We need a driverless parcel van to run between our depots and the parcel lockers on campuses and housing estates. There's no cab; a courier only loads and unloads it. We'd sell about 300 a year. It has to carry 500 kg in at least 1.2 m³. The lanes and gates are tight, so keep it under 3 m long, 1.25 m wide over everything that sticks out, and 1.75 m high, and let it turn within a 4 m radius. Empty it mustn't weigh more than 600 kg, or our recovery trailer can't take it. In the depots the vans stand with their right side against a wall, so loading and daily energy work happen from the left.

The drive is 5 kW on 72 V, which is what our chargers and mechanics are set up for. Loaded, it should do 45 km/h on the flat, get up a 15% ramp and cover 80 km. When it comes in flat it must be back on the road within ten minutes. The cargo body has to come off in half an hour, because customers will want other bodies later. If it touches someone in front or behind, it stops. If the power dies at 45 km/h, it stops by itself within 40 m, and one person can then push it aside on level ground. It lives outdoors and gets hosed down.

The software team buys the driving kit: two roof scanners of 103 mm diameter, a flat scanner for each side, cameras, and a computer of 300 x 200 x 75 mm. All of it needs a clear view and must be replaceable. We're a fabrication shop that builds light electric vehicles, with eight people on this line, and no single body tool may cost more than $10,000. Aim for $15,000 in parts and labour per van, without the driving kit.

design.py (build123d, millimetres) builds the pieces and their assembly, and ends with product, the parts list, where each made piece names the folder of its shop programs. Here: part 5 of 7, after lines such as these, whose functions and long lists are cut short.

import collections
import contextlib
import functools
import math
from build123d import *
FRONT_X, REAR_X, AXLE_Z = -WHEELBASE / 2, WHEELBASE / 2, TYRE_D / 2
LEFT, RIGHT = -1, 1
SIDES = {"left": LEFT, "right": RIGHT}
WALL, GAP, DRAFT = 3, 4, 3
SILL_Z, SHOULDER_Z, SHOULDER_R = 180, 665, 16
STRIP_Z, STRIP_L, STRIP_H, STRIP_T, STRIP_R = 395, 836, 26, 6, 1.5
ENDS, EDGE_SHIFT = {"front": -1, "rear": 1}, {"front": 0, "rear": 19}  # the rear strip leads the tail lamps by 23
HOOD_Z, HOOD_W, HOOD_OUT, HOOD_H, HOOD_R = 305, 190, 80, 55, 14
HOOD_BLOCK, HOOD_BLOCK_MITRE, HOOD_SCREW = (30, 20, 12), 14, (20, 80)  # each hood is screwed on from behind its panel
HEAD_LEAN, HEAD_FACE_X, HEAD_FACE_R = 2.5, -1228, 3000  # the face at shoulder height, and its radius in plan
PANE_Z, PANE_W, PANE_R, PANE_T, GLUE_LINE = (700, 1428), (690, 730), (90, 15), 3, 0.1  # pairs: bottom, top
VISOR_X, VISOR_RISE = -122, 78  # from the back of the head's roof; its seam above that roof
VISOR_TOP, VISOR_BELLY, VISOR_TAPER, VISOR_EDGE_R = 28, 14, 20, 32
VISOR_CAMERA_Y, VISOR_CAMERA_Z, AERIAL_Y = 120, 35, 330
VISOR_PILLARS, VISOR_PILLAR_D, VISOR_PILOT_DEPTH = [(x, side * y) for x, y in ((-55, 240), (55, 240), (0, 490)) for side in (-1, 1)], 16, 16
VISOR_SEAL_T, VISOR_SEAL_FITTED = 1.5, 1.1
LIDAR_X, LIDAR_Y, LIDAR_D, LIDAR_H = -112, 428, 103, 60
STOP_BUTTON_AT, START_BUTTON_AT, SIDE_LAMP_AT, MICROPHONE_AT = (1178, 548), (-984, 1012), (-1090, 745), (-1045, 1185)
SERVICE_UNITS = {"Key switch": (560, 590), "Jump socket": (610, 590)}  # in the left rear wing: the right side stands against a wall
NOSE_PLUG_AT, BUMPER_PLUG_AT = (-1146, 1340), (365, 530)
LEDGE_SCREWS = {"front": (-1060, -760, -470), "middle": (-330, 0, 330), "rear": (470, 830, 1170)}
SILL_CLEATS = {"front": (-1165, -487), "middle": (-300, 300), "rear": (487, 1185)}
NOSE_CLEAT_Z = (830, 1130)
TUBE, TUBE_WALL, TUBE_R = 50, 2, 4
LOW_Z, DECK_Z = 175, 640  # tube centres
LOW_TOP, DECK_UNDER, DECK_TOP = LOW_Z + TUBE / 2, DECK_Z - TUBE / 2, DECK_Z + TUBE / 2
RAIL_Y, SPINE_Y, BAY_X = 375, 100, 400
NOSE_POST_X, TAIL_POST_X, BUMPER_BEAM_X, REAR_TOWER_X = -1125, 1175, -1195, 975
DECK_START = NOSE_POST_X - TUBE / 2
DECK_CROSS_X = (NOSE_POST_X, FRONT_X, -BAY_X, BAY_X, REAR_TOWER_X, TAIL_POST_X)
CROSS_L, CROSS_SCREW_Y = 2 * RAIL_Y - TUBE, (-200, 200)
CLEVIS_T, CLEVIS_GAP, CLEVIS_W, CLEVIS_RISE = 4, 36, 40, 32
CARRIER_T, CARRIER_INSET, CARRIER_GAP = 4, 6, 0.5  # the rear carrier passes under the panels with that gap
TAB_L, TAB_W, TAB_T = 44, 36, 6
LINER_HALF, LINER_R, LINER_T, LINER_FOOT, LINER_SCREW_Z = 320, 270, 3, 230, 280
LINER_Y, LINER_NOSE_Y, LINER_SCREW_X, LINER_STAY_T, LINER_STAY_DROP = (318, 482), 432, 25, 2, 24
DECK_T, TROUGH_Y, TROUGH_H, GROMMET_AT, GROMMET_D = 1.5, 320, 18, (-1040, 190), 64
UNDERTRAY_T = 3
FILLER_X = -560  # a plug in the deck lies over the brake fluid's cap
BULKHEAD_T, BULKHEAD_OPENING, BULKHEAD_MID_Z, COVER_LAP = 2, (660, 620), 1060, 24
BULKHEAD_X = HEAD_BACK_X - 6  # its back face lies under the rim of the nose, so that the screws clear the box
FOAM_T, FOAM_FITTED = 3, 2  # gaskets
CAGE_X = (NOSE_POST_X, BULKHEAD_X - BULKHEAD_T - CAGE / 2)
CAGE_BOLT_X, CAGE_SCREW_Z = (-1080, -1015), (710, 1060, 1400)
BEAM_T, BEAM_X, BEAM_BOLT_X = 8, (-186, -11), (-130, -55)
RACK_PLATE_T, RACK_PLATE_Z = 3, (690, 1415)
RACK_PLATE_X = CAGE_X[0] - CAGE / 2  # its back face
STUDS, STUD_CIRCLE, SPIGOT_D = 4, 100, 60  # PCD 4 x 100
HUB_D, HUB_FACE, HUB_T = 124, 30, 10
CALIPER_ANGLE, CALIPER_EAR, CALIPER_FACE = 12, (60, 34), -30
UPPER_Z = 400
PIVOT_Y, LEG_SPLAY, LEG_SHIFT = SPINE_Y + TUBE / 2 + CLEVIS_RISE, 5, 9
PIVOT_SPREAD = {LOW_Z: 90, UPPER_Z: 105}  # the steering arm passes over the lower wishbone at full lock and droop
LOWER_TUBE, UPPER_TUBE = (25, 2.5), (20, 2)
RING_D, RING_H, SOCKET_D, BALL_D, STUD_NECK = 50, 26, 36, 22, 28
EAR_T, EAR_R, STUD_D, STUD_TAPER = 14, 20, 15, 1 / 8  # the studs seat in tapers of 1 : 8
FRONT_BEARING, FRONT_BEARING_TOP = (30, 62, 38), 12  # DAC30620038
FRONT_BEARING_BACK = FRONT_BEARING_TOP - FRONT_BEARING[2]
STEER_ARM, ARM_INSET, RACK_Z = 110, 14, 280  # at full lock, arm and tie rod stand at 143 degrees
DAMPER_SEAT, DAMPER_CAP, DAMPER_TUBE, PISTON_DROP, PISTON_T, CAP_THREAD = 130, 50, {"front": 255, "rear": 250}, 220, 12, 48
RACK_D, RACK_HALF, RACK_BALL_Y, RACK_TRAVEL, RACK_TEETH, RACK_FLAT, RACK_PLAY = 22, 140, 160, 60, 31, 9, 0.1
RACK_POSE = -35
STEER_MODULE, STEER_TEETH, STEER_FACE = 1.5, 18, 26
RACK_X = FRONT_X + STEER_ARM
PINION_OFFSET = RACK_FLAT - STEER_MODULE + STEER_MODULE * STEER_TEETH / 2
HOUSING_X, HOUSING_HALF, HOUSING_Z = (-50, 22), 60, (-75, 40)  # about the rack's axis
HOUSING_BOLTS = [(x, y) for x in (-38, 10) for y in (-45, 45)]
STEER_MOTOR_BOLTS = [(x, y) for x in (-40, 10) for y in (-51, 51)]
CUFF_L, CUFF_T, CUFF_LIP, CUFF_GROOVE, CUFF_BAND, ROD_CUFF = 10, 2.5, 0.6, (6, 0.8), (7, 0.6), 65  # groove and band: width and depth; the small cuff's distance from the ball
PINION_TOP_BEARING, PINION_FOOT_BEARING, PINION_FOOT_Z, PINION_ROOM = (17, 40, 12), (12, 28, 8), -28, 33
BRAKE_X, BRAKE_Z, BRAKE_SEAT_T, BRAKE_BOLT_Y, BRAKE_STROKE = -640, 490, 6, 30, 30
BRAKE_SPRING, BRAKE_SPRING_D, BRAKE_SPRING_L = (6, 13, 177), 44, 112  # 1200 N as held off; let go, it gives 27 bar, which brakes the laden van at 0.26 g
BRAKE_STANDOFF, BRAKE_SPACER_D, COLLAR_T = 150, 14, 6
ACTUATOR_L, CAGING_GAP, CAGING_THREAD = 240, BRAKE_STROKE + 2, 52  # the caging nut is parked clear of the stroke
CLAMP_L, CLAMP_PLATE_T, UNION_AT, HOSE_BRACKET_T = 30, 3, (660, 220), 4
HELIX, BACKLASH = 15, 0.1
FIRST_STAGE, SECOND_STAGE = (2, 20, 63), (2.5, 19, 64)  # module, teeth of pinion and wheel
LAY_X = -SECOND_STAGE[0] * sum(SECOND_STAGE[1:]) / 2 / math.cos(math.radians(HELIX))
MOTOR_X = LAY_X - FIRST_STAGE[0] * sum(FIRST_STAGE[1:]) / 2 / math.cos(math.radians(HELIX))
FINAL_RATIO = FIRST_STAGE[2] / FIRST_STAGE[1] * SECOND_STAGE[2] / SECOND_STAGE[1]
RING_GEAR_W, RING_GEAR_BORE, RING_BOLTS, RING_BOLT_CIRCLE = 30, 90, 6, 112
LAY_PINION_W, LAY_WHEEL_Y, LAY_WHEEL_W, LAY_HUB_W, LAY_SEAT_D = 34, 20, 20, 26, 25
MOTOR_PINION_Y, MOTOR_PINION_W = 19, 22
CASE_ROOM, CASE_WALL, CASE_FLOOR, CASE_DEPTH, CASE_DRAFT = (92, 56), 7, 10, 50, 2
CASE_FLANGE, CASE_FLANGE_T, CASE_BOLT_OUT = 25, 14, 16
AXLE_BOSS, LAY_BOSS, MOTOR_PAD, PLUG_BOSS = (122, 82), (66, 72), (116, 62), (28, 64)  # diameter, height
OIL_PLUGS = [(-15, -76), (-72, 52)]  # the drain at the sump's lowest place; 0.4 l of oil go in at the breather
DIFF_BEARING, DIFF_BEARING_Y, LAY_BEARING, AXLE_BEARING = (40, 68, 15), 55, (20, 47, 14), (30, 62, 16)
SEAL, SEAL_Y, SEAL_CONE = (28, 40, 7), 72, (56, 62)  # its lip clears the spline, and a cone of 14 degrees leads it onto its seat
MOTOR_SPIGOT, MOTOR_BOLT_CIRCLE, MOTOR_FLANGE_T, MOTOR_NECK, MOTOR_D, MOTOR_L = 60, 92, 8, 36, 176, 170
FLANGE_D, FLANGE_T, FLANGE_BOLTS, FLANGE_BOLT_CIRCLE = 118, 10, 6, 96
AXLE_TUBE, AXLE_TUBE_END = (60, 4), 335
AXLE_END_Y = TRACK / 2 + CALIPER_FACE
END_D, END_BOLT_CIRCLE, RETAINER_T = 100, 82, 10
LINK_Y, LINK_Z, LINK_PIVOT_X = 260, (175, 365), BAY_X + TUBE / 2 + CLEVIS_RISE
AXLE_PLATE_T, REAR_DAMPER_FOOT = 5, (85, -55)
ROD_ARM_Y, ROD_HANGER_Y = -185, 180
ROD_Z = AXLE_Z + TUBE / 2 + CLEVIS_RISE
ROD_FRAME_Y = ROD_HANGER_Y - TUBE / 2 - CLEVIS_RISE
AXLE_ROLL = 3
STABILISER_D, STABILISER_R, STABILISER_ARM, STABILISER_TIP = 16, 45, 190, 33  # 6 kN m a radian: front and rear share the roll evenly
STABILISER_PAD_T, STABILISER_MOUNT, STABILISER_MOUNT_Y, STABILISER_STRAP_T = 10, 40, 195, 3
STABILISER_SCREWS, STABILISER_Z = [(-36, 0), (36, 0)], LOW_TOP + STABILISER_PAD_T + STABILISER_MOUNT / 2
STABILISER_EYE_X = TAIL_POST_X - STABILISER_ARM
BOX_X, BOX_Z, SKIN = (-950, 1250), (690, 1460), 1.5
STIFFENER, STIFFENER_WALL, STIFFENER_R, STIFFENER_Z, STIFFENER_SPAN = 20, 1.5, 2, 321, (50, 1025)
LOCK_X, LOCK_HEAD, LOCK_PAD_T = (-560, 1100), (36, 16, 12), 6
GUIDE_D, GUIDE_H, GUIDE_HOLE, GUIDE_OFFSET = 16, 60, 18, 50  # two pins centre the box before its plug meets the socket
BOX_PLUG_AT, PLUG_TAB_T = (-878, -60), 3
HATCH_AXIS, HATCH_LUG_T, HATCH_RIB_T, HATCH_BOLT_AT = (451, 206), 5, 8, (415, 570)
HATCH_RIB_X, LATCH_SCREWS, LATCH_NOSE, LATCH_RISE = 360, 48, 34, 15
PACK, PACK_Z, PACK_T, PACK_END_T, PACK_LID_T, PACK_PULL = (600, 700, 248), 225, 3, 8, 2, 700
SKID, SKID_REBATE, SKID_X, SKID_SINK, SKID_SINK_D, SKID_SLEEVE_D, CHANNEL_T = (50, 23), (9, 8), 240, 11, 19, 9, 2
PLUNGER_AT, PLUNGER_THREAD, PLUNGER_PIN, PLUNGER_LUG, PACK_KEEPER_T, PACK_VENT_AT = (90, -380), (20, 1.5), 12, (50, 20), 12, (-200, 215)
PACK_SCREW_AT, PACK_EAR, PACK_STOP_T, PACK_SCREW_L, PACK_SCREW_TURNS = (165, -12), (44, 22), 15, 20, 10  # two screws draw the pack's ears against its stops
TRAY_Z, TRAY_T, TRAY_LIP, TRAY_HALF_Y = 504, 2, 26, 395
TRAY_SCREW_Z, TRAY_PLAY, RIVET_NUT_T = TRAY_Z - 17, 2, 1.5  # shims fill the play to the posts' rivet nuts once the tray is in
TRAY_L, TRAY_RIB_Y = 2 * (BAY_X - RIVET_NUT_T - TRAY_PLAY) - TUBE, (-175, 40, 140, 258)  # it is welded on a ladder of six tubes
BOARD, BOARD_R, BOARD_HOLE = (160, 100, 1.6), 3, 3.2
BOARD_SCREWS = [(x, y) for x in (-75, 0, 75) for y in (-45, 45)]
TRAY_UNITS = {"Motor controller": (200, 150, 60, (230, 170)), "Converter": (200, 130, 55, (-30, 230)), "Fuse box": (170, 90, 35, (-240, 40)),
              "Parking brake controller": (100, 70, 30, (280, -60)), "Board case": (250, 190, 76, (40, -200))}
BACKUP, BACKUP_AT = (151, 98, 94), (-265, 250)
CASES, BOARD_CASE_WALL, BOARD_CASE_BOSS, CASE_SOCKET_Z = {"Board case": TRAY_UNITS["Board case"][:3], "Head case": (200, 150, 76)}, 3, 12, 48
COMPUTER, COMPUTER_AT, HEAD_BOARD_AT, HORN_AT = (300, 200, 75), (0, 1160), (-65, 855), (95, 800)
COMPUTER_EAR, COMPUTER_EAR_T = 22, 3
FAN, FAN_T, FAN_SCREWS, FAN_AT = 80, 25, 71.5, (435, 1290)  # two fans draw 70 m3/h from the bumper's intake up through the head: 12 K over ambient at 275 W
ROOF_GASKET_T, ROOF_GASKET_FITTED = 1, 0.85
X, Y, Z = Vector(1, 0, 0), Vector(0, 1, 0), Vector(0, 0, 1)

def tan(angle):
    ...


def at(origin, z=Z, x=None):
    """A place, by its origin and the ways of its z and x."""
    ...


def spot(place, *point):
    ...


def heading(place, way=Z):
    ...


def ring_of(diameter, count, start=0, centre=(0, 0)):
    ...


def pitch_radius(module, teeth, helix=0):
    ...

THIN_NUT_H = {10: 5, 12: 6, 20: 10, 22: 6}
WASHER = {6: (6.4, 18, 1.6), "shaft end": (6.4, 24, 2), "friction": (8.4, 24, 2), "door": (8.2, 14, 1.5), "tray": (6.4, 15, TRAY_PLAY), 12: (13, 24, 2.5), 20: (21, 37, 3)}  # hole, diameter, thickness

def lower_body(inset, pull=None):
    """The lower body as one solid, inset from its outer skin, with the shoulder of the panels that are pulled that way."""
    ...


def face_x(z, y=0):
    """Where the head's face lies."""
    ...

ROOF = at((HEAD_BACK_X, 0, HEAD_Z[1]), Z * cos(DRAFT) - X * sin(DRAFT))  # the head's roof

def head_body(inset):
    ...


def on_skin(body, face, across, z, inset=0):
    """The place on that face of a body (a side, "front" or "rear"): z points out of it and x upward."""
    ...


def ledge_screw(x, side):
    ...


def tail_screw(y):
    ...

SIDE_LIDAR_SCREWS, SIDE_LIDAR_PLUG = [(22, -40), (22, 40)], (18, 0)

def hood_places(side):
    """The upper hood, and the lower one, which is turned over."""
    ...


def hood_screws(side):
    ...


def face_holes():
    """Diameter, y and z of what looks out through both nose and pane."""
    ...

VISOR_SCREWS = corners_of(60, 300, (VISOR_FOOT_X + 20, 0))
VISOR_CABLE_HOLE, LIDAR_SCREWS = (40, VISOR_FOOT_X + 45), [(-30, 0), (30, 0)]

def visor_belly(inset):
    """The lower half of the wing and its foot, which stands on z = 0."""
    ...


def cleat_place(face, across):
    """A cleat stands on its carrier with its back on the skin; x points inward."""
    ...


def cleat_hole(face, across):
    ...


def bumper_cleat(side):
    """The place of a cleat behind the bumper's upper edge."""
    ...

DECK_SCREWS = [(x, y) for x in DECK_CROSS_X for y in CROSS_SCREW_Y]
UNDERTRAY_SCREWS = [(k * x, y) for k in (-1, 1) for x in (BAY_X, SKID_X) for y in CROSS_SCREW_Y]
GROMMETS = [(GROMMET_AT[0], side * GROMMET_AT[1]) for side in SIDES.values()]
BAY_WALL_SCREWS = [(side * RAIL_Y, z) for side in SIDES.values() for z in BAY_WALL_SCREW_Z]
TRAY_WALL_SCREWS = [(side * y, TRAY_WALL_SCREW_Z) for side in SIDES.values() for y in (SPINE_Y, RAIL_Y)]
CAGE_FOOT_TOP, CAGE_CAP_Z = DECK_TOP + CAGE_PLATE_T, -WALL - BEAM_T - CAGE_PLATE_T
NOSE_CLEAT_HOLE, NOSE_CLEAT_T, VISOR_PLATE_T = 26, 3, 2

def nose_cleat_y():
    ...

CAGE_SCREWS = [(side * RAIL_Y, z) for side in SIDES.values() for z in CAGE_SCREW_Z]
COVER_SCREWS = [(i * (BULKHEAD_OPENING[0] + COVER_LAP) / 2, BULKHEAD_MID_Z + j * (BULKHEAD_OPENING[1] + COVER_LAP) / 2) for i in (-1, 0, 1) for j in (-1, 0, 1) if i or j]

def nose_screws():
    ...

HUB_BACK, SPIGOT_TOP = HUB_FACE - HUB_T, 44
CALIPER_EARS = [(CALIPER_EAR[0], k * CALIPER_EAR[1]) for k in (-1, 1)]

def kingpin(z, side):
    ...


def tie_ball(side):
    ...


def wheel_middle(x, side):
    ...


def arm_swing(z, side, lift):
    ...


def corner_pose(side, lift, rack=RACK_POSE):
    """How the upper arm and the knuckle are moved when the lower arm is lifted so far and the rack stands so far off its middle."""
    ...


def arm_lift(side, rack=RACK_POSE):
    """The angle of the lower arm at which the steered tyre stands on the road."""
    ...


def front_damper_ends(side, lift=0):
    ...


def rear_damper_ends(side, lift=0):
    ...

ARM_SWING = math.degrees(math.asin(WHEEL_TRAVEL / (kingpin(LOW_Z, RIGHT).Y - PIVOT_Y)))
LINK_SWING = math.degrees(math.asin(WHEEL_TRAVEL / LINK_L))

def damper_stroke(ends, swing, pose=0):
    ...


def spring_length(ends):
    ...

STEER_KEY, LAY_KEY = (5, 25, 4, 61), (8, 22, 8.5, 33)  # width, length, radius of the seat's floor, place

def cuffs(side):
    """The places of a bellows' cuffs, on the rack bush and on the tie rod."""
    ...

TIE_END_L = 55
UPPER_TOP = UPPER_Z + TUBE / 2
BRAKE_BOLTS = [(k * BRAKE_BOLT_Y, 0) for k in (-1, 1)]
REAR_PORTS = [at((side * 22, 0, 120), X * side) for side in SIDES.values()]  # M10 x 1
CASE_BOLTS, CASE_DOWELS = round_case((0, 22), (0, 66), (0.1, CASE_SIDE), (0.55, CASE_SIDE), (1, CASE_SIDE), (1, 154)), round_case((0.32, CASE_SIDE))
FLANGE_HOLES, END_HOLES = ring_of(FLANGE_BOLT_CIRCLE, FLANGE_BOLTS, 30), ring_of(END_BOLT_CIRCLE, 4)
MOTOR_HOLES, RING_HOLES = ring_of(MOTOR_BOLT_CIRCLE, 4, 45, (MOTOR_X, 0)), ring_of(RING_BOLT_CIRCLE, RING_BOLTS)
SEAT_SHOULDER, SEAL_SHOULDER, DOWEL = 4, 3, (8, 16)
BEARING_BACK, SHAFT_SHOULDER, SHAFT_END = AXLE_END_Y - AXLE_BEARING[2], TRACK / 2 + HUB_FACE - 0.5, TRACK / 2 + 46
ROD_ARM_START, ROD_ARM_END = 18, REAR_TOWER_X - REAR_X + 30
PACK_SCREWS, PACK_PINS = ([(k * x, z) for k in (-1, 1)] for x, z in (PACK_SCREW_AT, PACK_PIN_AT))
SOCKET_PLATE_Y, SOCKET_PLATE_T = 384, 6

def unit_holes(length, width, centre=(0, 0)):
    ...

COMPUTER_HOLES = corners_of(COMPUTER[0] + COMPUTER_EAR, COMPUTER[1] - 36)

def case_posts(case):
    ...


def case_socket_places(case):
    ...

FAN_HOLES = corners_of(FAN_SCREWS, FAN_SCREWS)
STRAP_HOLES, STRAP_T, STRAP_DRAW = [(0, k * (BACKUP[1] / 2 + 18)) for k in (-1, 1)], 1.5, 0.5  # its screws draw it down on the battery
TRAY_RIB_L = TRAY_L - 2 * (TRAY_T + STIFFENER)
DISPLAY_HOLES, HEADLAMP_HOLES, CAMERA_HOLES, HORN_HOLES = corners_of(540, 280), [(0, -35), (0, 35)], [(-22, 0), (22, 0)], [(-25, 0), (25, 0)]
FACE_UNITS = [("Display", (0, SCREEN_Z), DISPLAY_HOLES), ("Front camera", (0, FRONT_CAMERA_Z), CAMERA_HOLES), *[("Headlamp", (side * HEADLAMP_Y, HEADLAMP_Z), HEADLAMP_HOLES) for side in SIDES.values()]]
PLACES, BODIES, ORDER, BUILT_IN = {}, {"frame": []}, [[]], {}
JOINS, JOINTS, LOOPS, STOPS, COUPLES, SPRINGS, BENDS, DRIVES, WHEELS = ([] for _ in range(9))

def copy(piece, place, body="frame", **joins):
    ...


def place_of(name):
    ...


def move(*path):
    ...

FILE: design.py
def step(names, *path, **more):
    """These copies go in together; the path leads from their place outward."""
    ORDER[-1].append({"put": list(names), **move(*path), **more})
    BUILT_IN.update(dict.fromkeys(names, ORDER[-1]))
    return names


def fit(piece, place, *path, body="frame", **joins):
    return step([copy(piece, place, body, **joins)], *path)[0]


def fasten(piece, place, holes=((0, 0),), body="frame", travel=30, then=(), **joins):
    """Screws or nuts that come in along the z of that place."""
    return step([copy(piece, place * Pos(*hole), body, **joins) for hole in holes], heading(place) * travel, *then)


def fasten_under(piece, place, holes=((0, 0),), body="frame", travel=30, **joins):
    """The same from the other side."""
    return fasten(piece, place * Rot(180, 0, 0), [(x, -y) for x, y in holes], body, travel, **joins)


@contextlib.contextmanager
def group(name, *path, **more):
    ORDER.append([])
    yield
    steps = ORDER.pop()
    ORDER[-1].append({"group": name, "steps": steps})
    step([f"@{name}"], *path, **more)


def joint(name, kind, on, point, axis, moves=None, **more):
    JOINTS.append({"name": name, "type": kind, "on": on, "moves": moves or name, "at": point, "axis": axis, **more})


def parents_first(joints, body="frame"):
    return [each for child in joints if child["on"] == body for each in (child, *parents_first(joints, child["moves"]))]


def stops(name, values, a, b):
    STOPS.extend({"joint": name, "at": value, "between": [a, b]} for value in values)


def bearing(size, place, way, inner, outer):
    """inner, outer: the body and the copy that each ring sits on."""
    return step([copy(f"Bearing {size} {ring}", place, body, **({"press": seat} if seat else {})) for ring, (body, seat) in (("inner", inner), ("outer", outer))], way)


def key(piece, shaft_place, seat, body):
    _, _, floor, z = seat
    fasten(piece, shaft_place * at((floor, 0, z), X, Y), body=body, travel=10)


def clevis(pivot, out, bolt, on, body="frame"):
    return fit("Clevis", at(pivot - out * CLEVIS_RISE, out, bolt.cross(out)), out * 40, body=body, weld=on)


def cap(tube, mouth, out, piece="Tube cap", body="frame"):
    """It is welded flush into a tube's end."""
    fasten(piece, at(mouth, out, Z) * Pos(0, 0, -TUBE_WALL), body=body, weld=tube)


def bush(pivot, axis, eye, body, holder):
    step([copy("Bush rubber", at(pivot, axis), body, press=eye), copy("Bush sleeve", at(pivot, axis), holder)], axis * 40)


def pivot_bolt(pivot, axis, body="frame", cheek=CLEVIS_T, then=()):
    half = CLEVIS_GAP / 2 + cheek
    fasten("Bolt M10x60", at(pivot + axis * half, axis), body=body, travel=62)
    fasten("Lock nut M10", at(pivot - axis * half, -axis), body=body, travel=20, then=then)


def arm_pivots(z, side):
    return [Vector(kingpin(z, side).X + k * PIVOT_SPREAD[z], side * PIVOT_Y, z) for k in (-1, 1)]


FRAME = {}

def lay_frame():
    """MIG welded in a jig. After coating, cavity wax is sprayed in through the drains."""
    f, half = FRAME, TUBE / 2
    across = lambda x, z, holes=Z: at((x, -CROSS_L / 2, z), Y, holes)
    f["sill", LEFT] = fit("Sill", at((-BAY_X - half, -RAIL_Y, LOW_Z), X, Z))
    for x in (-BAY_X, -SKID_X, SKID_X, BAY_X):
        f["low", x] = fit("Cross member", across(x, LOW_Z, -Z), Z * 80, weld=f["sill", LEFT])
    f["sill", RIGHT] = fit("Sill", at((-BAY_X - half, RAIL_Y, LOW_Z), X, Z), Y * 80, weld=[f["low", x] for x in (-BAY_X, -SKID_X, SKID_X, BAY_X)])
    for side in SIDES.values():
        f["lower spine", side] = fit("Lower spine", at((BUMPER_BEAM_X + half, side * SPINE_Y, LOW_Z), X, Z), -X * 80, weld=f["low", -BAY_X])
    f["bumper beam"] = fit("Cross member", across(BUMPER_BEAM_X, LOW_Z, -Z), -X * 80, weld=[f["lower spine", side] for side in SIDES.values()])
    for side in SIDES.values():
        cap(f["bumper beam"], (BUMPER_BEAM_X, side * CROSS_L / 2, LOW_Z), Y * side)
        for end, latch_post in ((-1, "Front latch post"), (1, "Latch post")):
            cap(f["sill", side], (end * (BAY_X + half), side * RAIL_Y, LOW_Z), X * end)
            f["post", end, side] = fit(latch_post if side == LEFT else "Post", at((end * BAY_X, side * RAIL_Y, LOW_TOP), Z, -X * end), Z * 80, weld=f["sill", side])
        f["middle post", side] = fit("Middle post", at((-BAY_X, side * SPINE_Y, LOW_TOP)), Z * 80, weld=f["low", -BAY_X])
        f["nose post", side] = fit("Nose post", at((NOSE_POST_X, side * SPINE_Y, LOW_TOP)), Z * 80, weld=f["lower spine", side])
        f["upper spine", side] = fit("Upper spine", at((NOSE_POST_X + half, side * SPINE_Y, UPPER_Z), X, Z), Y * side * 80, weld=[f["middle post", side], f["nose post", side]])
    f["link beam"] = fit("Cross member", across(BAY_X, LINK_Z[1], -Z), X * 80, weld=[f["post", 1, side] for side in SIDES.values()])
    for side in SIDES.values():
        f["rail", side] = fit("Deck rail", at((DECK_START, side * RAIL_Y, DECK_Z), X, Z), Z * 80, weld=[f["post", end, side] for end in (-1, 1)])
        for x, out in ((DECK_START, -X), (TAIL_POST_X + half, X)):
            cap(f["rail", side], (x, side * RAIL_Y, DECK_Z), out, "Rail cap")
        f["tail post", side] = fit("Tail post", at((TAIL_POST_X, side * RAIL_Y, LOW_Z - half), Z, -X), X * 80, weld=f["rail", side])
    for x in DECK_CROSS_X:
        under = {NOSE_POST_X: ["nose post"], -BAY_X: ["middle post"]}.get(x, [])
        f["deck", x] = fit("Cross member", across(x, DECK_Z), Z * 80, weld=[f[name, side] for name in ["rail", *under] for side in SIDES.values()])
    f["tail beam"] = fit("Cross member", across(TAIL_POST_X, LOW_Z, -Z), X * 80, weld=[f["tail post", side] for side in SIDES.values()])
    hanger = fit("Rod hanger", at((REAR_TOWER_X, ROD_HANGER_Y, DECK_UNDER), -Z), -Z * 80, weld=f["deck", REAR_TOWER_X])
    clevis(Vector(REAR_TOWER_X, ROD_FRAME_Y, ROD_Z), -Y, X, hanger)
    for (end, out), beam in zip(ENDS.items(), (f["bumper beam"], f["tail beam"])):
        flat = f[f"{end} carrier"] = fit(f"{end.title()} carrier", Pos(0, 0, SILL_Z - CARRIER_T), X * out * 150, weld=beam)
        fit(f"{end.title()} edge rail", Pos(0, 0, SILL_Z - CARRIER_T), -Z * 60, weld=flat)
    fit("Rack seat", Pos(RACK_X, 0, LOW_TOP), Z * 40, weld=[f["lower spine", side] for side in SIDES.values()])
    fit("Brake seat", Pos(BRAKE_X, 0, UPPER_TOP), Z * 300, weld=[f["upper spine", side] for side in SIDES.values()])
    for side in SIDES.values():
        for z, spine in ((LOW_Z, "lower spine"), (UPPER_Z, "upper spine")):
            for pivot in arm_pivots(z, side):
                clevis(pivot, Y * side, X, f[spine, side])
        clevis(front_damper_ends(side)[1], -Z, X, f["deck", FRONT_X])
        clevis(rear_damper_ends(side)[1], -Z, Y, f["deck", REAR_TOWER_X])
        for z, beam in zip(LINK_Z, (f["low", BAY_X], f["link beam"])):
            clevis(Vector(LINK_PIVOT_X, side * LINK_Y, z), X, Y, beam)
        for end in (-1, 1):
            up = end * side
            fit("Outrigger", at((0, 0, SILL_Z - CARRIER_T * (up > 0)), Z * up, X * end), X * end * 60, weld=f["low", end * BAY_X])
            fit("Liner stay", at((end * (BAY_X + half), side * RAIL_Y, LINER_SCREW_Z), Z, X * end), X * end * 40, weld=f["post", end, side])
        for x in (*LEDGE_SCREWS["front"], *LEDGE_SCREWS["middle"] * (side == RIGHT), *LEDGE_SCREWS["rear"]):
            fit("Panel tab", ledge_screw(x, side) * Pos(0, 0, -WALL - TAB_T), Y * side * 40, weld=f["rail", side])
        fit("Panel tab", tail_screw(side * CROSS_SCREW_Y[1]) * Pos(0, 0, -WALL - TAB_T), X * 40, weld=f["deck", TAIL_POST_X])
        fit("Sill tab", Pos(side * SILL_CLEATS["middle"][1], 0, SILL_Z - CARRIER_T), Y * 60, weld=f["sill", RIGHT])
        fit("Stabiliser pad", Pos(TAIL_POST_X, side * STABILISER_MOUNT_Y, LOW_TOP), Z * 40, weld=f["tail beam"])
        fit("Bumper tab", bumper_cleat(side) * (Pos(0, 0, -CARRIER_T) if side == LEFT else Rot(180, 0, 0)), -X * 40, weld=f["deck", NOSE_POST_X])
        fit("Pack rail", Pos(side * SKID_X, 0, LOW_TOP) * Rot(0, 0, 90 - 90 * side), Z * 40, weld=f["low", side * SKID_X])
        lug = fit("Hatch lug", at((side * (HATCH_RIB_X + 0.5 + HATCH_LUG_T / 2) + HATCH_LUG_T / 2, 0, 0), -X, -Y), -Y * 80, weld=f["sill", LEFT])
        f["hatch stop"] = fit("Hatch stop", at((side * (HATCH_RIB_X + 0.5 - HATCH_RIB_T / 2) + HATCH_RIB_T / 2, 0, 0), -X, -Y), -Y * 80, weld=[f["sill", LEFT], lug])
        for piece, places in (("Cage sleeve", CAGE_BOLT_X), ("Lock sleeve", LOCK_X)):
            fasten(piece, Pos(0, side * RAIL_Y, DECK_UNDER), [(x, 0) for x in places], travel=60, weld=f["rail", side])
        for x in LOCK_X:
            fit("Lock seat", Pos(x, side * RAIL_Y, DECK_TOP), Z * 30, weld=f["rail", side])
        fit("Guide pin", Pos(LOCK_X[0] + GUIDE_OFFSET, side * RAIL_Y, DECK_TOP), Z * 30, weld=f["rail", side])
        fit("Hose bracket", at((UNION_AT[0] - (1 + side) * HOSE_BRACKET_T / 2, side * UNION_AT[1], DECK_Z), X * side, Y * side), -Y * side * 30, weld=f["rail", side])
    socket_plate = fit("Socket plate", at((0, SOCKET_PLATE_Y + SOCKET_PLATE_T, LOW_TOP), -Y, X), Y * 60, weld=f["sill", RIGHT])
    f["pack rings"] = fasten("Ball ring", at((0, SOCKET_PLATE_Y + SOCKET_PLATE_T / 2, PACK_Z), -Y, X), PACK_PINS, weld=socket_plate)
    f["pack stops"] = [fit("Pack stop", at((x - PACK_STOP_T / 2, 0, 0), X, Y), Y * 40, weld=f["sill", LEFT]) for x, _ in PACK_SCREWS]
    fit("Pack keeper", Pos(*PLUNGER_AT, LOW_TOP), Z * 40, weld=f["sill", LEFT])
    fasten("Earth boss", Pos(BAY_X, -40, LINK_Z[1] + half), weld=f["link beam"])
    fasten_under("Earth boss", Pos(270, RAIL_Y, DECK_UNDER), weld=f["rail", RIGHT])


def lay_gear_case():
    centre, axle = Vector(REAR_X, 0, AXLE_Z), "rear axle"
    right, left = at(centre, Y, X), at(centre, -Y, X)
    motor, lay = right * Pos(MOTOR_X, 0), right * Pos(LAY_X, 0) * Rot(0, 0, 180)
    lead = lambda module, teeth: 2 * math.pi * pitch_radius(module, teeth, HELIX) / tan(HELIX)
    case = fit("Right gear case", right, body=axle)
    fasten("Dowel", left * Pos(0, 0, -DOWEL[1] / 2), CASE_DOWELS, axle, press=case)
    with group("motor", Y * 80):
        rotor = motor * Rot(0, 0, 180 / FIRST_STAGE[1])
        drive = step([copy("Traction motor", motor, axle), copy("Traction rotor", rotor, "rotor")])
        pinion = fit("Motor pinion", rotor * Pos(0, 0, MOTOR_PINION_Y), -Y * 40, body="rotor")
        fasten_under("End washer", rotor * Pos(0, 0, MOTOR_PINION_Y), body="rotor")
        fasten_under("Cap screw M6x16", rotor * Pos(0, 0, MOTOR_PINION_Y - 2), body="rotor")
    for x, y in MOTOR_HOLES:  # from outside, so that the case stays shut when the motor is changed; flange and threads on liquid gasket
        fasten("Bolt M8x20", right * Pos(x, y, MOTOR_PAD[1] + MOTOR_FLANGE_T), body=axle, travel=21, then=[Z * math.copysign(120, -y)])
    with group("layshaft", -Y * 90, lead=lead(FIRST_STAGE[0], FIRST_STAGE[2]), at=lay.position):
        layshaft = fit("Layshaft", lay, body="layshaft")
        key("Key 8x22", lay, LAY_KEY, "layshaft")
        wheel = fit("Lay wheel", lay * Pos(0, 0, LAY_WHEEL_Y), Y * 60, body="layshaft", press=layshaft)
        fit("Lay spacer", lay * Pos(0, 0, LAY_WHEEL_Y + LAY_HUB_W), Y * 30, body="layshaft")
        lay_bearing = lambda side: bearing(6204, at(lay.position + Y * side * CASE_DEPTH, Y * side), Y * side * 30, ("layshaft", layshaft), (axle, None))
        lay_bearing(RIGHT)
    with group("differential", -Y * 100, lead=-lead(SECOND_STAGE[0], SECOND_STAGE[2]), at=centre):
        cage, *side_gears = step([copy("Differential", right, "differential"), copy("Side gear", left, "left rear wheel"), copy("Side gear", right, "right rear wheel")])
        ring = fit("Ring gear", right, Y * 100, body="differential")
        fasten_under("Cap screw M8x25", right * Pos(0, 0, -RING_GEAR_W / 2 - 10), RING_HOLES, "differential", 80)
        for side in SIDES.values():
            bearing(6008, at(centre + Y * side * DIFF_BEARING_Y, Y * side), Y * side * 30, ("differential", cage), (axle, None))
    lay_bearing(LEFT)
    cover = fit("Left gear case", left, -Y * 100, body=axle)  # on liquid gasket
    fasten("Cap screw M8x25", left * Pos(0, 0, CASE_FLANGE_T), CASE_BOLTS, axle, 100)
    for piece, hole in zip(("Drain plug", "Breather"), OIL_PLUGS):
        fasten(piece, left * Pos(0, 0, PLUG_BOSS[1]), [hole], axle)
    for half, name in ((left, cover), (right, case)):
        fasten("Shaft seal", half * Pos(0, 0, SEAL_Y), body=axle, press=name)
    joint("drive", "hinge", axle, centre, -Y, "differential")
    joint("layshaft", "hinge", axle, lay.position, -Y)
    joint("rotor", "hinge", axle, motor.position, -Y)
    COUPLES.append({"follows": "layshaft", "drive": "drive", "ratio": -SECOND_STAGE[2] / SECOND_STAGE[1], "between": [layshaft, ring]})
    COUPLES.append({"follows": "rotor", "drive": "layshaft", "ratio": -FIRST_STAGE[2] / FIRST_STAGE[1], "between": [pinion, wheel]})
    COUPLES.extend({"follows": f"{name} rear wheel", "drive": "drive", "ratio": 1, "between": [gear, cage], "unit": True} for name, gear in zip(SIDES, side_gears))
    # 20 N m steady, 60 at peak and 5500 rpm, through 10.6 : 1 at 96 %; laden on a grade of 20 % the van asks 550 N m
    # its brake is at the wheels: spring-applied through the master cylinder, and held by the parking calipers
    DRIVES.append({"joint": "drive", "by": drive, "rated": 200, "peak": 610, "speed": round(5500 * 6 / FINAL_RATIO), "brake": True})


def link(piece, name, start, end, axis, way):
    """A tube with a bushed eye at each end, from the frame to the rear axle."""
    along = (end - start).normalized()
    with group(name, *way):
        tube = fit(piece, at(start, along, axis.cross(along)), body=name)
        eyes = [fit("Eye", at(point, axis), along * k * 30, body=name, weld=tube) for point, k in ((start, -1), (end, 1))]
        for point, eye, holder in zip((start, end), eyes, ("frame", "rear axle")):
            bush(point, axis, eye, name, holder)


def coil_over(name, end, foot, head, axis, holder, way):
    tube, rod, along = f"{name} {end} damper", f"{name} {end} damper rod", (head - foot).normalized()
    place = at(foot, along, axis.cross(along))
    length, cap = (head - foot).length, DAMPER_SEAT + spring_length(front_damper_ends if end == "front" else rear_damper_ends)
    with group(tube, *way):
        unit = step([copy(f"{end.title()} damper", place, tube), copy(f"{end.title()} damper rod", place * Pos(0, 0, length), rod)])
        step([copy("Bump buffer", place * Pos(0, 0, length - DAMPER_CAP - 8), rod, press=unit[1])], along=unit[1])
        spring = fit(f"{end.title()} spring", place * Pos(0, 0, DAMPER_SEAT), along * 280, body=tube)
        fasten("Spring cap", place * Pos(0, 0, cap), body=rod, travel=90)
        for point, eye, body, other in zip((foot, head), unit, (tube, rod), (holder, "frame")):
            bush(point, axis, eye, body, other)
    SPRINGS.append({"copy": spring, "from": [tube, foot + along * DAMPER_SEAT], "to": [rod, foot + along * cap]})
    return tube, rod, along, unit


def lay_rear_axle():
    centre, axle = Vector(REAR_X, 0, AXLE_Z), "rear axle"
    rod_ends = Vector(REAR_TOWER_X, ROD_FRAME_Y, ROD_Z), Vector(REAR_TOWER_X, ROD_ARM_Y, ROD_Z)
    rings, dampers = {}, {}
    for name, side in SIDES.items():
        foot, head = rear_damper_ends(side)
        dampers[side] = coil_over(name, "rear", foot, head, Y, axle, [X * 90])
        pivot_bolt(head, Y * side)
    with group(axle, -Z * 400):
        lay_gear_case()
        for name, side in SIDES.items():
            along, middle, wheel = at(centre, Y * side, X), wheel_middle(REAR_X, side), f"{name} rear wheel"
            with group(f"{name} axle tube", Y * side * 60):
                tube = FRAME["axle tube", side] = fit("Axle tube", along * Pos(0, 0, AXLE_BOSS[1] + FLANGE_T), body=axle)
                plates = [fit("Axle plate", at(centre + Y * (side * LINK_Y + k * (CLEVIS_GAP + AXLE_PLATE_T) / 2 + AXLE_PLATE_T / 2), -Y, X), Y * k * 200, body=axle, weld=tube) for k in (-1, 1)]
                rings[side] = fit("Ball ring", at((STABILISER_EYE_X, side * LINK_Y, STABILISER_Z), X), -Z * 40, body=axle, weld=plates)
                fit("Axle flange", along * Pos(0, 0, AXLE_BOSS[1]), -Y * side * 30, body=axle, weld=tube)
                fit("Axle end", along * Pos(0, 0, AXLE_TUBE_END), Y * side * 30, body=axle, weld=tube)
                if side == LEFT:
                    arm = fit("Rod arm", at((REAR_X + ROD_ARM_START, ROD_ARM_Y, AXLE_Z), X, -Z), X * 60, body=axle, weld=tube)
                    clevis(rod_ends[1], Z, X, arm, axle)
                    cap(arm, (REAR_X + ROD_ARM_END, ROD_ARM_Y, AXLE_Z), X, body=axle)
            for hole in FLANGE_HOLES:
                fasten("Cap screw M8x25", along * Pos(0, 0, AXLE_BOSS[1] + FLANGE_T), [hole], axle)
            with group(f"{name} half shaft", Y * side * 400):
                half_shaft = fit("Half shaft", along, body=wheel)
                bearing(6206, along * Pos(0, 0, BEARING_BACK), Y * side * 110, (wheel, half_shaft), (axle, None))
            fit("Bearing retainer", at(centre + Y * (side * (AXLE_END_Y + RETAINER_T / 2) + RETAINER_T / 2), -Y, X), Y * side * 100, body=axle)
            fasten("Cap screw M8x25", along * Pos(0, 0, AXLE_END_Y + RETAINER_T), END_HOLES, axle)
            hub("Rear hub", middle, wheel, press=half_shaft)
            fasten("Washer M20", middle * Pos(0, 0, HUB_FACE), body=wheel)
            fasten("Hub nut", middle * Pos(0, 0, HUB_FACE + 3), body=wheel)
            brake("Rear caliper", middle, side, wheel, axle)
            joint(wheel, "hinge", axle, middle.position, -Y)
    for name, side in SIDES.items():
        for level, z in zip(("lower", "upper"), LINK_Z):
            body, start, end = f"{name} {level} link", Vector(LINK_PIVOT_X, side * LINK_Y, z), Vector(REAR_X, side * LINK_Y, z)
            link("Trailing link", body, start, end, Y, [Z * (60 if level == "upper" else -60)])
            pivot_bolt(start, -Y * side)
            pivot_bolt(end, -Y * side, axle, AXLE_PLATE_T)
            if (side, level) == (LEFT, "lower"):
                joint("rear suspension", "ball", "frame", start, -Y, body, range={"turn": [-LINK_SWING, LINK_SWING], "tilt": [-1, 1], "lean": [-1, 1]})
                joint("axle roll", "ball", body, end, X, axle, range={"turn": [-AXLE_ROLL, AXLE_ROLL], "tilt": [-8, 8], "lean": [-8, 8]})
            else:
                joint(body, "ball", "frame", start, X)
                LOOPS.append({"type": "ball", "between": [body, axle], "at": end, "axis": Y})
        foot, head = rear_damper_ends(side)
        tube, rod, along, unit = dampers[side]
        pivot_bolt(foot, -Y * side, axle, AXLE_PLATE_T)
        stroke = damper_stroke(rear_damper_ends, LINK_SWING)
        joint(tube, "ball", axle, foot, along)
        joint(rod, "slide", tube, foot + along * DAMPER_TUBE["rear"], along, range=stroke)
        stops(rod, stroke, *unit)
        LOOPS.append({"type": "ball", "between": [rod, "frame"], "at": head, "axis": Y})
    link("Lateral rod", "lateral rod", *rod_ends, X, [Z * 60])
    pivot_bolt(rod_ends[0], X)
    pivot_bolt(rod_ends[1], X, axle)
    joint("lateral rod", "ball", "frame", rod_ends[0], Y)
    LOOPS.append({"type": "ball", "between": ["lateral rod", axle], "at": rod_ends[1], "axis": X})
    lay_stabiliser(rings)


def lay_stabiliser(rings):
    middle = Vector(TAIL_POST_X, 0, STABILISER_Z)
    for ring in rings.values():
        fasten("Stabiliser bush", place_of(ring), body="rear axle", travel=40, press=ring)
    seats = [Pos(TAIL_POST_X, side * STABILISER_MOUNT_Y, LOW_TOP + STABILISER_PAD_T) for side in SIDES.values()]
    with group("stabiliser", X * 300):
        bar = fit("Stabiliser bar", Pos(middle))
        mounts = step([copy("Stabiliser mount", seat, press=bar) for seat in seats], along=bar)
    for seat, mount in zip(seats, mounts):
        fasten("Stabiliser strap", seat, travel=60, clamp=mount)
        fasten("Cap screw M8x12", seat * Pos(0, 0, STABILISER_STRAP_T), STABILISER_SCREWS, travel=70)
    SPRINGS.append({"copy": bar, "from": ["frame", middle], "to": ["rear axle", middle - X * STABILISER_ARM]})


def hub(piece, middle, wheel, **joins):
    with group(f"{wheel} hub", heading(middle) * 100):
        name = fit(piece, middle, body=wheel, **joins)
        step([copy("Wheel stud", middle * Pos(x, y, HUB_BACK), wheel, press=name) for x, y in ring_of(STUD_CIRCLE, STUDS, 45)], heading(middle) * -60)
    WHEELS.append((wheel, middle))
    return name


def brake(piece, middle, side, wheel, carrier_body):
    fit("Brake disc", middle, heading(middle) * 90, body=wheel)
    place = middle * Rot(0, 0, -side * CALIPER_ANGLE)
    fit(piece, place, heading(place, X) * 70, body=carrier_body)
    fasten_under("Cap screw M10x25", place * Pos(0, 0, CALIPER_FACE - 12), CALIPER_EARS, carrier_body)


def lay_steering_gear():
    gear, top = Pos(RACK_X, 0, RACK_Z), HOUSING_Z[1]
    degrees_a_mm = math.degrees(1 / pitch_radius(STEER_MODULE, STEER_TEETH))
    spindle = gear * Pos(-PINION_OFFSET, 0) * Rot(0, 0, RACK_POSE * degrees_a_mm)
    with group("steering gear", Z * 2, -Y * 500):
        housing = fit("Steering housing", gear)
        bushes = [fasten("Rack bush", gear * at(Y * side * HOUSING_HALF, Y * side), travel=40, press=housing)[0] for side in SIDES.values()]
        bearing(6001, spindle * Pos(0, 0, PINION_FOOT_Z), Z * 80, ("steering pinion", "Steering pinion-1"), ("frame", None))
        rack = fit("Rack", gear * at(Y * RACK_POSE, Y, -X), -Y * 300, body="rack")
        with group("steering pinion", Z * 80):
            pinion = fit("Steering pinion", spindle, body="steering pinion")
            bearing(6203, spindle * Pos(0, 0, top - PINION_TOP_BEARING[2]), Z * 60, ("steering pinion", pinion), ("frame", None))
        key("Key 5x25", spindle, STEER_KEY, "steering pinion")
    fasten_under("Cap screw M8x20", Pos(RACK_X, 0, LOW_TOP), HOUSING_BOLTS, travel=80)  # on liquid gasket: the seat closes the anvil's way
    motor = step([copy("Steering motor", gear * Pos(0, 0, top)), copy("Steering output", spindle * Pos(0, 0, top), "steering pinion")], Z * 160)
    fasten("Cap screw M6x20", gear * Pos(0, 0, top + 8), STEER_MOTOR_BOLTS, travel=160)
    joint("steer", "slide", "frame", gear.position, Y, "rack", range=[side * RACK_TRAVEL - RACK_POSE for side in SIDES.values()])
    joint("steering pinion", "hinge", "frame", spindle.position, Z)
    COUPLES.append({"follows": "steering pinion", "drive": "steer", "ratio": degrees_a_mm, "between": [pinion, rack]})
    for k, side in enumerate(SIDES.values()):
        stops("steer", [-side * RACK_TRAVEL - RACK_POSE], f"Inner joint-{k + 1}", bushes[k])
    DRIVES.append({"joint": "steer", "by": motor, "rated": 1500, "peak": 3000, "speed": 55})  # 42 N m at peak on a pitch radius of 13.5


def ball_joint(body, knuckle, side, z, swing, up, way):
    """Its stud points toward the axle's height."""
    ball, stud = spot(swing, *kingpin(z, side)), 1 if z < AXLE_Z else -1
    step([copy("Ball joint socket", at(ball, heading(swing) * stud), body), copy("Ball joint stud", at(ball, up * stud), knuckle)], way * -70)
    return ball


def stud_nut(ball, way, knuckle):
    for piece, rise in (("Washer M12", 0), ("Lock nut M12", WASHER[12][2])):
        fasten(piece, at(ball + way * (STUD_NECK + EAR_T + rise), way), body=knuckle, travel=20 - rise)


def wishbone(body, piece, side, z, swing, way):
    """Two legs, their bushed eyes, and the ring for the ball joint."""
    ball, pivots = kingpin(z, side), arm_pivots(z, side)
    with group(body, way):
        ring = fit("Ball ring", swing * at(ball), body=body)
        legs, eyes = [], []
        for pivot, k in zip(pivots, (-1, 1)):
            place = swing * at(pivot + X * k * LEG_SHIFT, ball + X * k * (LEG_SPLAY - LEG_SHIFT) - pivot, X * k)
            legs.append(fit(piece, place, heading(place) * -30, body=body, weld=ring))
            eyes.append(fit("Eye", at(pivot, X), Y * side * -30, body=body, weld=legs[-1]))
        if z == LOW_Z:
            foot = front_damper_ends(side)[0]
            seat = fit("Damper seat", swing * at((ball.X, foot.Y, z + LOWER_TUBE[0] / 2), Z, X * side), Z * 30, body=body, weld=legs)
            fit("Clevis", swing * at(foot - Z * CLEVIS_RISE, Z, Y), Z * 40, body=body, weld=seat)
        for pivot, eye, k in zip(pivots, eyes, (-1, 1)):
            bush(pivot, X * k, eye, body, "frame")
    for pivot, k in zip(pivots, (-1, 1)):
        pivot_bolt(pivot, X * k)
    return pivots[0]


def lay_front_corner(name, side):
    lift, out = arm_lift(side), Y * side
    swing, turn = corner_pose(side, lift)
    middle, up = turn * wheel_middle(FRONT_X, side), heading(turn)
    knuckle, wheel, lower, upper, tie = (f"{name} {part}" for part in ("knuckle", "front wheel", "lower arm", "upper arm", "tie rod"))
    foot, head = front_damper_ends(side, lift)
    tube, rod, along, unit = coil_over(name, "front", foot, head, X, lower, [-Z * 30, out * 200])
    pivot_bolt(head, X)
    upper_pivot = wishbone(upper, "Upper leg", side, UPPER_Z, swing, out * 200)
    upper_ball = ball_joint(upper, knuckle, side, UPPER_Z, swing, up, heading(swing))
    fasten("Ball joint nut", at(upper_ball, heading(swing)) * Pos(0, 0, RING_H / 2), body=upper)
    inner, outer = Vector(RACK_X, RACK_POSE + side * RACK_BALL_Y, RACK_Z), spot(turn, *tie_ball(side))
    reach = (outer - inner).normalized()
    step([copy("Inner joint", at(inner, out), "rack"), copy("Tie rod", at(inner, reach), tie)], out * 200)
    big, small = cuffs(side)
    with group(f"{name} bellows", out * 300):
        boot = fit(f"{name.title()} bellows", big)
        fit("Bellows clamp", big * Pos(0, 0, CUFF_L / 2), out * -20, clamp=boot)
    SPRINGS.append({"copy": boot, "from": ["frame", big.position], "to": [tie, spot(small, 0, 0, CUFF_L)]})
    fit("Bellows clip", small * Pos(0, 0, CUFF_L / 2), reach * 100, body=tie)
    fasten("Thin nut M12", at(outer - reach * (TIE_END_L + THIN_NUT_H[12]), reach), body=tie, travel=40)
    step([copy("Tie rod end", at(outer, reach * up.dot(reach) - up, -reach), tie), copy("Tie rod stud", at(outer, -up), knuckle)], reach * 40)
    with group(knuckle, up * -40, out * 200):
        casting = fit(f"{name.title()} knuckle", middle, body=knuckle)
        bearing("DAC3062", middle * Pos(0, 0, FRONT_BEARING_BACK), heading(middle) * 40, (wheel, f"Front hub-{1 + (side == RIGHT)}"), (knuckle, casting))
        fasten("Circlip", middle * Pos(0, 0, FRONT_BEARING_TOP), body=knuckle)
        hub("Front hub", middle, wheel)
        fasten_under("Washer M20", middle * Pos(0, 0, FRONT_BEARING_BACK), body=wheel)
        fasten_under("Hub nut", middle * Pos(0, 0, FRONT_BEARING_BACK - 3), body=wheel)
        brake("Front caliper", middle, side, wheel, knuckle)
    for ball in (upper_ball, outer):
        stud_nut(ball, -up, knuckle)
    swing = arm_swing(LOW_Z, side, lift)
    lower_ball = ball_joint(lower, knuckle, side, LOW_Z, swing, up, up)
    stud_nut(lower_ball, up, knuckle)
    lower_pivot = wishbone(lower, "Lower leg", side, LOW_Z, swing, heading(swing) * -120)
    fasten_under("Ball joint nut", at(lower_ball, heading(swing)) * Pos(0, 0, -RING_H / 2), body=lower)
    pivot_bolt(foot, -X, lower, then=[out * -70, -Z * 120])
    travel = [k * ARM_SWING - lift for k in (-1, 1)]
    joint(f"{name} suspension", "hinge", "frame", lower_pivot, X * side, lower, range=travel)
    joint(upper, "hinge", "frame", upper_pivot, X * side)
    joint(f"{name} steering pivot", "ball", lower, lower_ball, upper_ball - lower_ball, knuckle)
    joint(wheel, "hinge", knuckle, middle.position, heading(middle) * -side)
    joint(tie, "ball", "rack", inner, reach)
    joint(tube, "hinge", lower, foot, X)
    joint(rod, "slide", tube, foot + along * DAMPER_TUBE["front"], along, range=damper_stroke(front_damper_ends, ARM_SWING, lift))
    LOOPS.append({"type": "ball", "between": [upper, knuckle], "at": upper_ball, "axis": Z})
    LOOPS.append({"type": "ball", "between": [tie, knuckle], "at": outer, "axis": up})
    LOOPS.append({"between": [rod, "frame"], "at": head, "axis": X})
    stops(f"{name} suspension", travel, *unit)


def lay_brake_actuator():
    """The spring applies the brakes. The cylinder adds to it or draws it back, and its holding magnet keeps it there only while RUN feeds it.
    To move a dead van, the caging nut is wound up to the cylinder's back with a ratchet from under the nose, until the spring is drawn back."""
    axis = at((BRAKE_X - BRAKE_STANDOFF, 0, BRAKE_Z), X, Y)
    face = axis * Pos(0, 0, BRAKE_STANDOFF + BRAKE_SEAT_T)
    with group("brake actuator", -X * 32, Z * 40):
        actuator = step([copy("Brake actuator", axis), copy("Brake pushrod", axis, "brake")])
        spring = fit("Brake spring", axis, X * 130)
        fit("Spring collar", axis, X * 20, body="brake")
        fasten_under("Lock nut M10", axis * Pos(0, 0, -ACTUATOR_L - CAGING_GAP), body="brake")
    for side in SIDES.values():
        fit("Brake spacer", axis * Pos(side * BRAKE_BOLT_Y, 0), Y * side * 40)
    cylinder = step([copy("Master cylinder", face), copy("Master piston", face, "brake")], X * 30, Z * 200)
    fasten("Cap screw M8x180", face * Pos(0, 0, 10), BRAKE_BOLTS, travel=182)
    for port in REAR_PORTS:
        fasten("Reducing valve", face * port, travel=15)
    joint("brake", "slide", "frame", face.position, X, range=[0, BRAKE_STROKE])
    stops("brake", [0], *actuator)
    stops("brake", [BRAKE_STROKE], *cylinder)
    SPRINGS.append({"copy": spring, "from": ["frame", axis.position], "to": ["brake", spot(axis, 0, 0, BRAKE_SPRING_L)]})
    DRIVES.append({"joint": "brake", "by": actuator, "rated": 1200, "peak": 2300, "speed": 80})


def lay_board_case(name):
    case, height = place_of(f"{name}-1"), CASES[name][2]
    board, = fasten("Zone board", case * Pos(0, 0, BOARD_CASE_BOSS), travel=80)
    fasten("Cap screw M3x6", case * Pos(0, 0, BOARD_CASE_BOSS + BOARD[2]), BOARD_SCREWS)
    for place in case_socket_places(name):
        panel_unit("Case socket", case * place, BOARD_CASE_WALL)
    wire_board_case(name, board)
    fasten(f"{name} lid", case * Pos(0, 0, height))
    fasten("Button screw M4x10", case * Pos(0, 0, height + BOARD_CASE_WALL), case_posts(name))

def lay_electrical_tray():
    top, under = Pos(0, 0, TRAY_Z), Pos(0, 0, TRAY_Z - TRAY_T)
    seats = {(end, side): at((end * (BAY_X - TUBE / 2), side * RAIL_Y, TRAY_SCREW_Z), -X * end) for end in (-1, 1) for side in SIDES.values()}
    for (end, side), seat in seats.items():
        fasten("Rivet nut", seat, crimp=FRAME["post", end, side])
    with group("electrical tray", -Y * 900):
        tray, rib_z = fit("Electrical tray", top * Rot(180, 0, 0)), TRAY_Z - TRAY_T - STIFFENER / 2
        bearers = [fit("Tray rib", at((end * (TRAY_RIB_L + STIFFENER) / 2, -TRAY_RIB_L / 2, rib_z), Y), -Z * 40, weld=tray) for end in (-1, 1)]  # stitch welds
        for y in TRAY_RIB_Y:
            fit("Tray rib", at((-TRAY_RIB_L / 2, y, rib_z), X), -Z * 40, weld=[tray, *bearers])
        for piece, (length, width, _, place) in TRAY_UNITS.items():
            fit(piece, top * Pos(*place), Z * 100)
            fasten_under("Button screw M5x10", under, unit_holes(length, width, place))
        lay_board_case("Board case")
        backup = fit("Backup battery", top * Pos(*BACKUP_AT), Z * 100)
        fit("Battery strap", top * Pos(*BACKUP_AT), Z * 120, clamp=backup)
        fasten("Tapping screw", top * Pos(*BACKUP_AT, STRAP_DRAW + STRAP_T), STRAP_HOLES, travel=120)
        wire_tray()
    for (_, side), seat in seats.items():
        fit("Tray shim", seat * Pos(0, 0, RIVET_NUT_T), Y * side * 40)
        fasten("Cap screw M6x16", seat * Pos(0, 0, RIVET_NUT_T + TRAY_PLAY + TRAY_T), then=[-Z * 60])
    for piece, end, screws in (("Bay wall", -1, BAY_WALL_SCREWS), ("Bay wall", 1, BAY_WALL_SCREWS), ("Tray wall", -1, TRAY_WALL_SCREWS)):
        place = at((end * (BAY_X - TUBE / 2), 0, 0), -X * end, -Y * end)
        fit(piece, place, -Y * 900)
        fasten("Tapping screw", place * Pos(0, 0, LINER_T), screws, travel=20)


def panel_unit(piece, place, t=WALL):
    name, = fasten(piece, place, travel=40)
    fasten_under("Panel nut", place * Pos(0, 0, -t - 0.04), travel=45)
    return name


def lay_deck():
    with group("deck", Z * 60):
        deck = fit("Deck", Pos(0, 0, DECK_TOP))
        fasten("Grommet", Pos(0, 0, DECK_TOP), GROMMETS, snap=deck)
        fasten("Deck plug", Pos(FILLER_X, 0, DECK_TOP), snap=deck)
        panel_unit("Box socket", Pos(*BOX_PLUG_AT, DECK_TOP + DECK_T), DECK_T)
    fasten("Tapping screw", Pos(0, 0, DECK_TOP + DECK_T), DECK_SCREWS)
    fit("Undertray", Pos(0, 0, LOW_TOP - TUBE - UNDERTRAY_T), -Z * 60)
    fasten_under("Tapping screw", Pos(0, 0, LOW_TOP - TUBE - UNDERTRAY_T), UNDERTRAY_SCREWS)


def lay_liners():
    for name, side in SIDES.items():
        for end, piece, x in ((-1, f"{name.title()} front liner", FRONT_X), (1, "Rear liner", REAR_X)):
            under, holes = at((x, side * RAIL_Y, DECK_UNDER), -Z, X), [(k * LINER_SCREW_X, 0) for k in (-1, 1)]
            fasten("Rivet nut", under, holes, crimp=FRAME["rail", side])
            FRAME["liner", x, side] = fit(piece, Pos(x, 0, 0) * Rot(0, 0, 180 * (end == side == 1)), -Z * 2, Y * side * 300)
            fasten("Panel screw", under * Pos(0, 0, LINER_T), holes)
            for k in (-1, 1) if end > 0 else (1,):
                fasten("Tapping screw", at((x + k * (LINER_HALF - LINER_T), side * RAIL_Y, LINER_SCREW_Z), -X * k))


def lay_cage():
    for name, side in SIDES.items():
        y = side * RAIL_Y
        with group(f"{name} cage side", Z * 60):
            foot = fit("Cage foot", Pos(0, y, DECK_TOP))
            posts = [fit(piece, Pos(x, y, CAGE_FOOT_TOP), Z * 30, weld=foot) for piece, x in zip(("Front cage post", "Rear cage post"), CAGE_X)]
            fit("Cage cap", ROOF * Pos(0, y, CAGE_CAP_Z), Z * 30, weld=posts)
        fasten("Bolt M8x70", Pos(0, y, CAGE_FOOT_TOP), [(x, 0) for x in CAGE_BOLT_X], travel=75)
        fasten_under("Lock nut M8", Pos(0, y, DECK_UNDER), [(x, 0) for x in CAGE_BOLT_X], travel=18)
    fit("Sensor beam", ROOF * Pos(0, 0, -WALL - BEAM_T), Z * 40)
    fasten_under("Cap screw M6x12", ROOF * Pos(0, 0, CAGE_CAP_Z), [(x, side * RAIL_Y) for x in BEAM_BOLT_X for side in SIDES.values()])
    front = at((RACK_PLATE_X - RACK_PLATE_T, 0, 0), X, Y)
    back = front * Pos(0, 0, RACK_PLATE_T)
    with group("equipment plate", -X * 150):
        sheet = fit("Equipment plate", front)
        fasten_under("Clinch nut M5", front * Pos(*COMPUTER_AT), COMPUTER_HOLES, press=sheet)
        fit("Head case", back * Pos(*HEAD_BOARD_AT), X * 60)
        fasten_under("Button screw M5x12", front * Pos(*HEAD_BOARD_AT), case_posts("Head case"))
        lay_board_case("Head case")
        fit("Computer", back * Pos(*COMPUTER_AT), X * 60)
        fasten("Button screw M5x10", back * Pos(*COMPUTER_AT, COMPUTER_EAR_T), COMPUTER_HOLES, travel=100)
        fit("Horn", back * Pos(*HORN_AT), X * 60)
        fasten_under("Button screw M5x12", front * Pos(*HORN_AT), HORN_HOLES)
        for piece, place, holes in FACE_UNITS:
            fit(piece, front * Pos(*place) * Rot(0, 180, 0), -X * 60)
            fasten("Button screw M5x12", back * Pos(*place), holes, travel=100)
    fasten_under("Tapping screw", front, CAGE_SCREWS)


def lay_head():
    with group("nose", -X * 400):
        nose = fit("Nose", Pos())
        for name, side in SIDES.items():
            for z in NOSE_CLEAT_Z:
                place = at((BULKHEAD_X - BULKHEAD_T, side * (nose_cleat_y() - 0.05), z), -X, -Y * side)
                with group(f"{name} nose cleat at {z}", -Y * side * 20, X * 80):
                    cleat = fit("Nose cleat", place, glue=nose)
                    fasten("Clinch nut M6", place * Pos(NOSE_CLEAT_HOLE, 0, NOSE_CLEAT_T), travel=10, press=cleat)
            panel_unit("Side lamp", on_skin(head_body, side, *SIDE_LAMP_AT) * Pos(0, 0, 0.04), WALL + 0.04)
            fasten("Trim plug", on_skin(head_body, side, *NOSE_PLUG_AT), snap=nose)
        panel_unit("Start button", on_skin(head_body, LEFT, *START_BUTTON_AT))
        fasten_under("Intercom", on_skin(head_body, LEFT, *MICROPHONE_AT) * Pos(0, 0, -WALL - GLUE_LINE), glue=nose)
        pane = fit("Pane", Pos(), -X * 60, glue=nose)
    for piece, (_, y, z) in zip(("Camera seal", "Headlamp seal", "Headlamp seal"), face_holes()):
        fasten(piece, at((face_x(z, y) - GLUE_LINE, y, z), (-1, y / HEAD_FACE_R, tan(HEAD_LEAN))) * Pos(0, 0, PANE_T), press=pane)
    under = ROOF * Pos(0, 0, -WALL - BEAM_T)
    for side in SIDES.values():
        fasten("Lidar gasket", ROOF * Pos(LIDAR_X, side * LIDAR_Y))
        fasten("Top lidar", ROOF * Pos(LIDAR_X, side * LIDAR_Y, ROOF_GASKET_FITTED))
        fasten_under("Cap screw M6x20", under * Pos(LIDAR_X, side * LIDAR_Y), LIDAR_SCREWS)
    fasten("Visor gasket", ROOF * Pos(VISOR_X, 0))
    visor = ROOF * Pos(VISOR_X, 0, ROOF_GASKET_FITTED)
    with group("visor", heading(ROOF) * 100):
        base = fit("Visor base", visor)
        with group("visor plate", heading(ROOF) * 100):
            sheet = fit("Visor plate", visor * Pos(0, 0, WALL), glue=base)
            fasten("Clinch nut M6", visor * Pos(0, 0, WALL + VISOR_PLATE_T), VISOR_SCREWS, press=sheet)
        for side in SIDES.values():
            panel_unit("Camera", visor * on_skin(visor_belly, "front", side * VISOR_CAMERA_Y, VISOR_CAMERA_Z))
            fasten("Aerial", visor * Pos(0, side * AERIAL_Y, VISOR_RISE - VISOR_BELLY + WALL) * Rot(0, 0, 90 - 90 * side), glue=base)
        wire_visor()
        seam, floor = visor * Pos(0, 0, VISOR_RISE), visor * Pos(0, 0, VISOR_RISE - VISOR_BELLY + WALL)
        fasten("Visor seal", seam, glue=base)
        with group("visor top", heading(ROOF) * 60):
            top = fit("Visor top", seam * Pos(0, 0, VISOR_SEAL_FITTED))
            step([copy("Visor pillar", floor * Pos(*hole), glue=top) for hole in VISOR_PILLARS], heading(ROOF) * -40)
        fasten_under("Tapping screw", floor * Pos(0, 0, -WALL), VISOR_PILLARS)
    fasten_under("Cap screw M6x20", under * Pos(VISOR_X, 0), VISOR_SCREWS)
    back = at((BULKHEAD_X, 0, 0), X, Y)
    with group("bulkhead", X * 11, Z * 20, X * 60):
        fit("Bulkhead", back * Pos(0, 0, -BULKHEAD_T))  # a bead of sealant closes its rim, not drawn
        for side in SIDES.values():
            fasten_under("Fan", back * Pos(side * FAN_AT[0], FAN_AT[1], -BULKHEAD_T))
            fasten("Button screw M4x10", back * Pos(side * FAN_AT[0], FAN_AT[1]), FAN_HOLES)
    fasten("Tapping screw", back, CAGE_SCREWS)
    fasten("Button screw M6x10", back, nose_screws())
    wire_head()
    fasten("Cover gasket", back, glue="Bulkhead-1")
    fasten("Service cover", back * Pos(0, 0, FOAM_FITTED))
    fasten("Tapping screw", back * Pos(0, 0, FOAM_FITTED + SKIN), COVER_SCREWS)


def side_fittings(panel, side, body="frame"):
    seat = on_skin(lower_body, side, 0, HOOD_Z)
    fasten("Side lidar", seat, body=body)
    fasten_under("Button screw M5x12", seat * Pos(0, 0, -WALL), SIDE_LIDAR_SCREWS, body)
    for level, place in zip(("upper", "lower"), hood_places(side)):
        rim = place * Pos(0, 0, 0.02)
        with group(f"{panel} {level} hood".lower(), heading(place) * 100):
            hood = fit("Lidar hood", rim, body=body)
            step([copy("Hood block", rim * Pos(HOOD_SCREW[0], 0) * Rot(0, 0, angle) * Pos(0, HOOD_SCREW[1]), body, glue=hood) for angle in (0, 180)], heading(place) * -30)
    for screw in hood_screws(side):
        fasten_under("Tapping screw", screw * Pos(0, 0, -WALL), body=body)
    fit("Rubbing strip", on_skin(lower_body, side, 0, STRIP_Z) * Pos(0, 0, STRIP_T / 2) * Rot(90, 0, 0), Y * side * 30, body=body, glue=panel)


def rear_wing_fittings(name, side):
    stop_button(name, side)
    if side == LEFT:
        for piece, place in SERVICE_UNITS.items():
            panel_unit(piece, on_skin(lower_body, LEFT, *place))


def bumper_fittings(panel):
    for side in SIDES.values():
        fit("Cleat", bumper_cleat(side) * Pos(0.05, 0), X * 60, glue=panel)
        fasten("Trim plug", on_skin(lower_body, "front", side * BUMPER_PLUG_AT[0], BUMPER_PLUG_AT[1]), snap=panel)


def hang_panel(piece, place, face, cleats, sonars, top_screws, fittings=None):
    out = {"front": Z / 10 - X, "rear": X}.get(face) or Y * face
    with group(piece.lower(), out * 250):
        panel = fit(piece, place)
        for across in cleats:
            fit("Cleat", cleat_place(face, across) * Pos(0.05, 0), -Z * 60, glue=panel)
        for across, z in sonars:
            fasten("Sonar", on_skin(lower_body, face, across, z), glue=panel)
        if fittings:
            fittings(panel)
    fasten("Panel screw", Pos(0, 0, SILL_Z - CARRIER_T) * Rot(180, 0, 0), [(x, -y) for x, y in (cleat_hole(face, across) for across in cleats)])
    for screw in top_screws:
        fasten("Panel screw", screw)
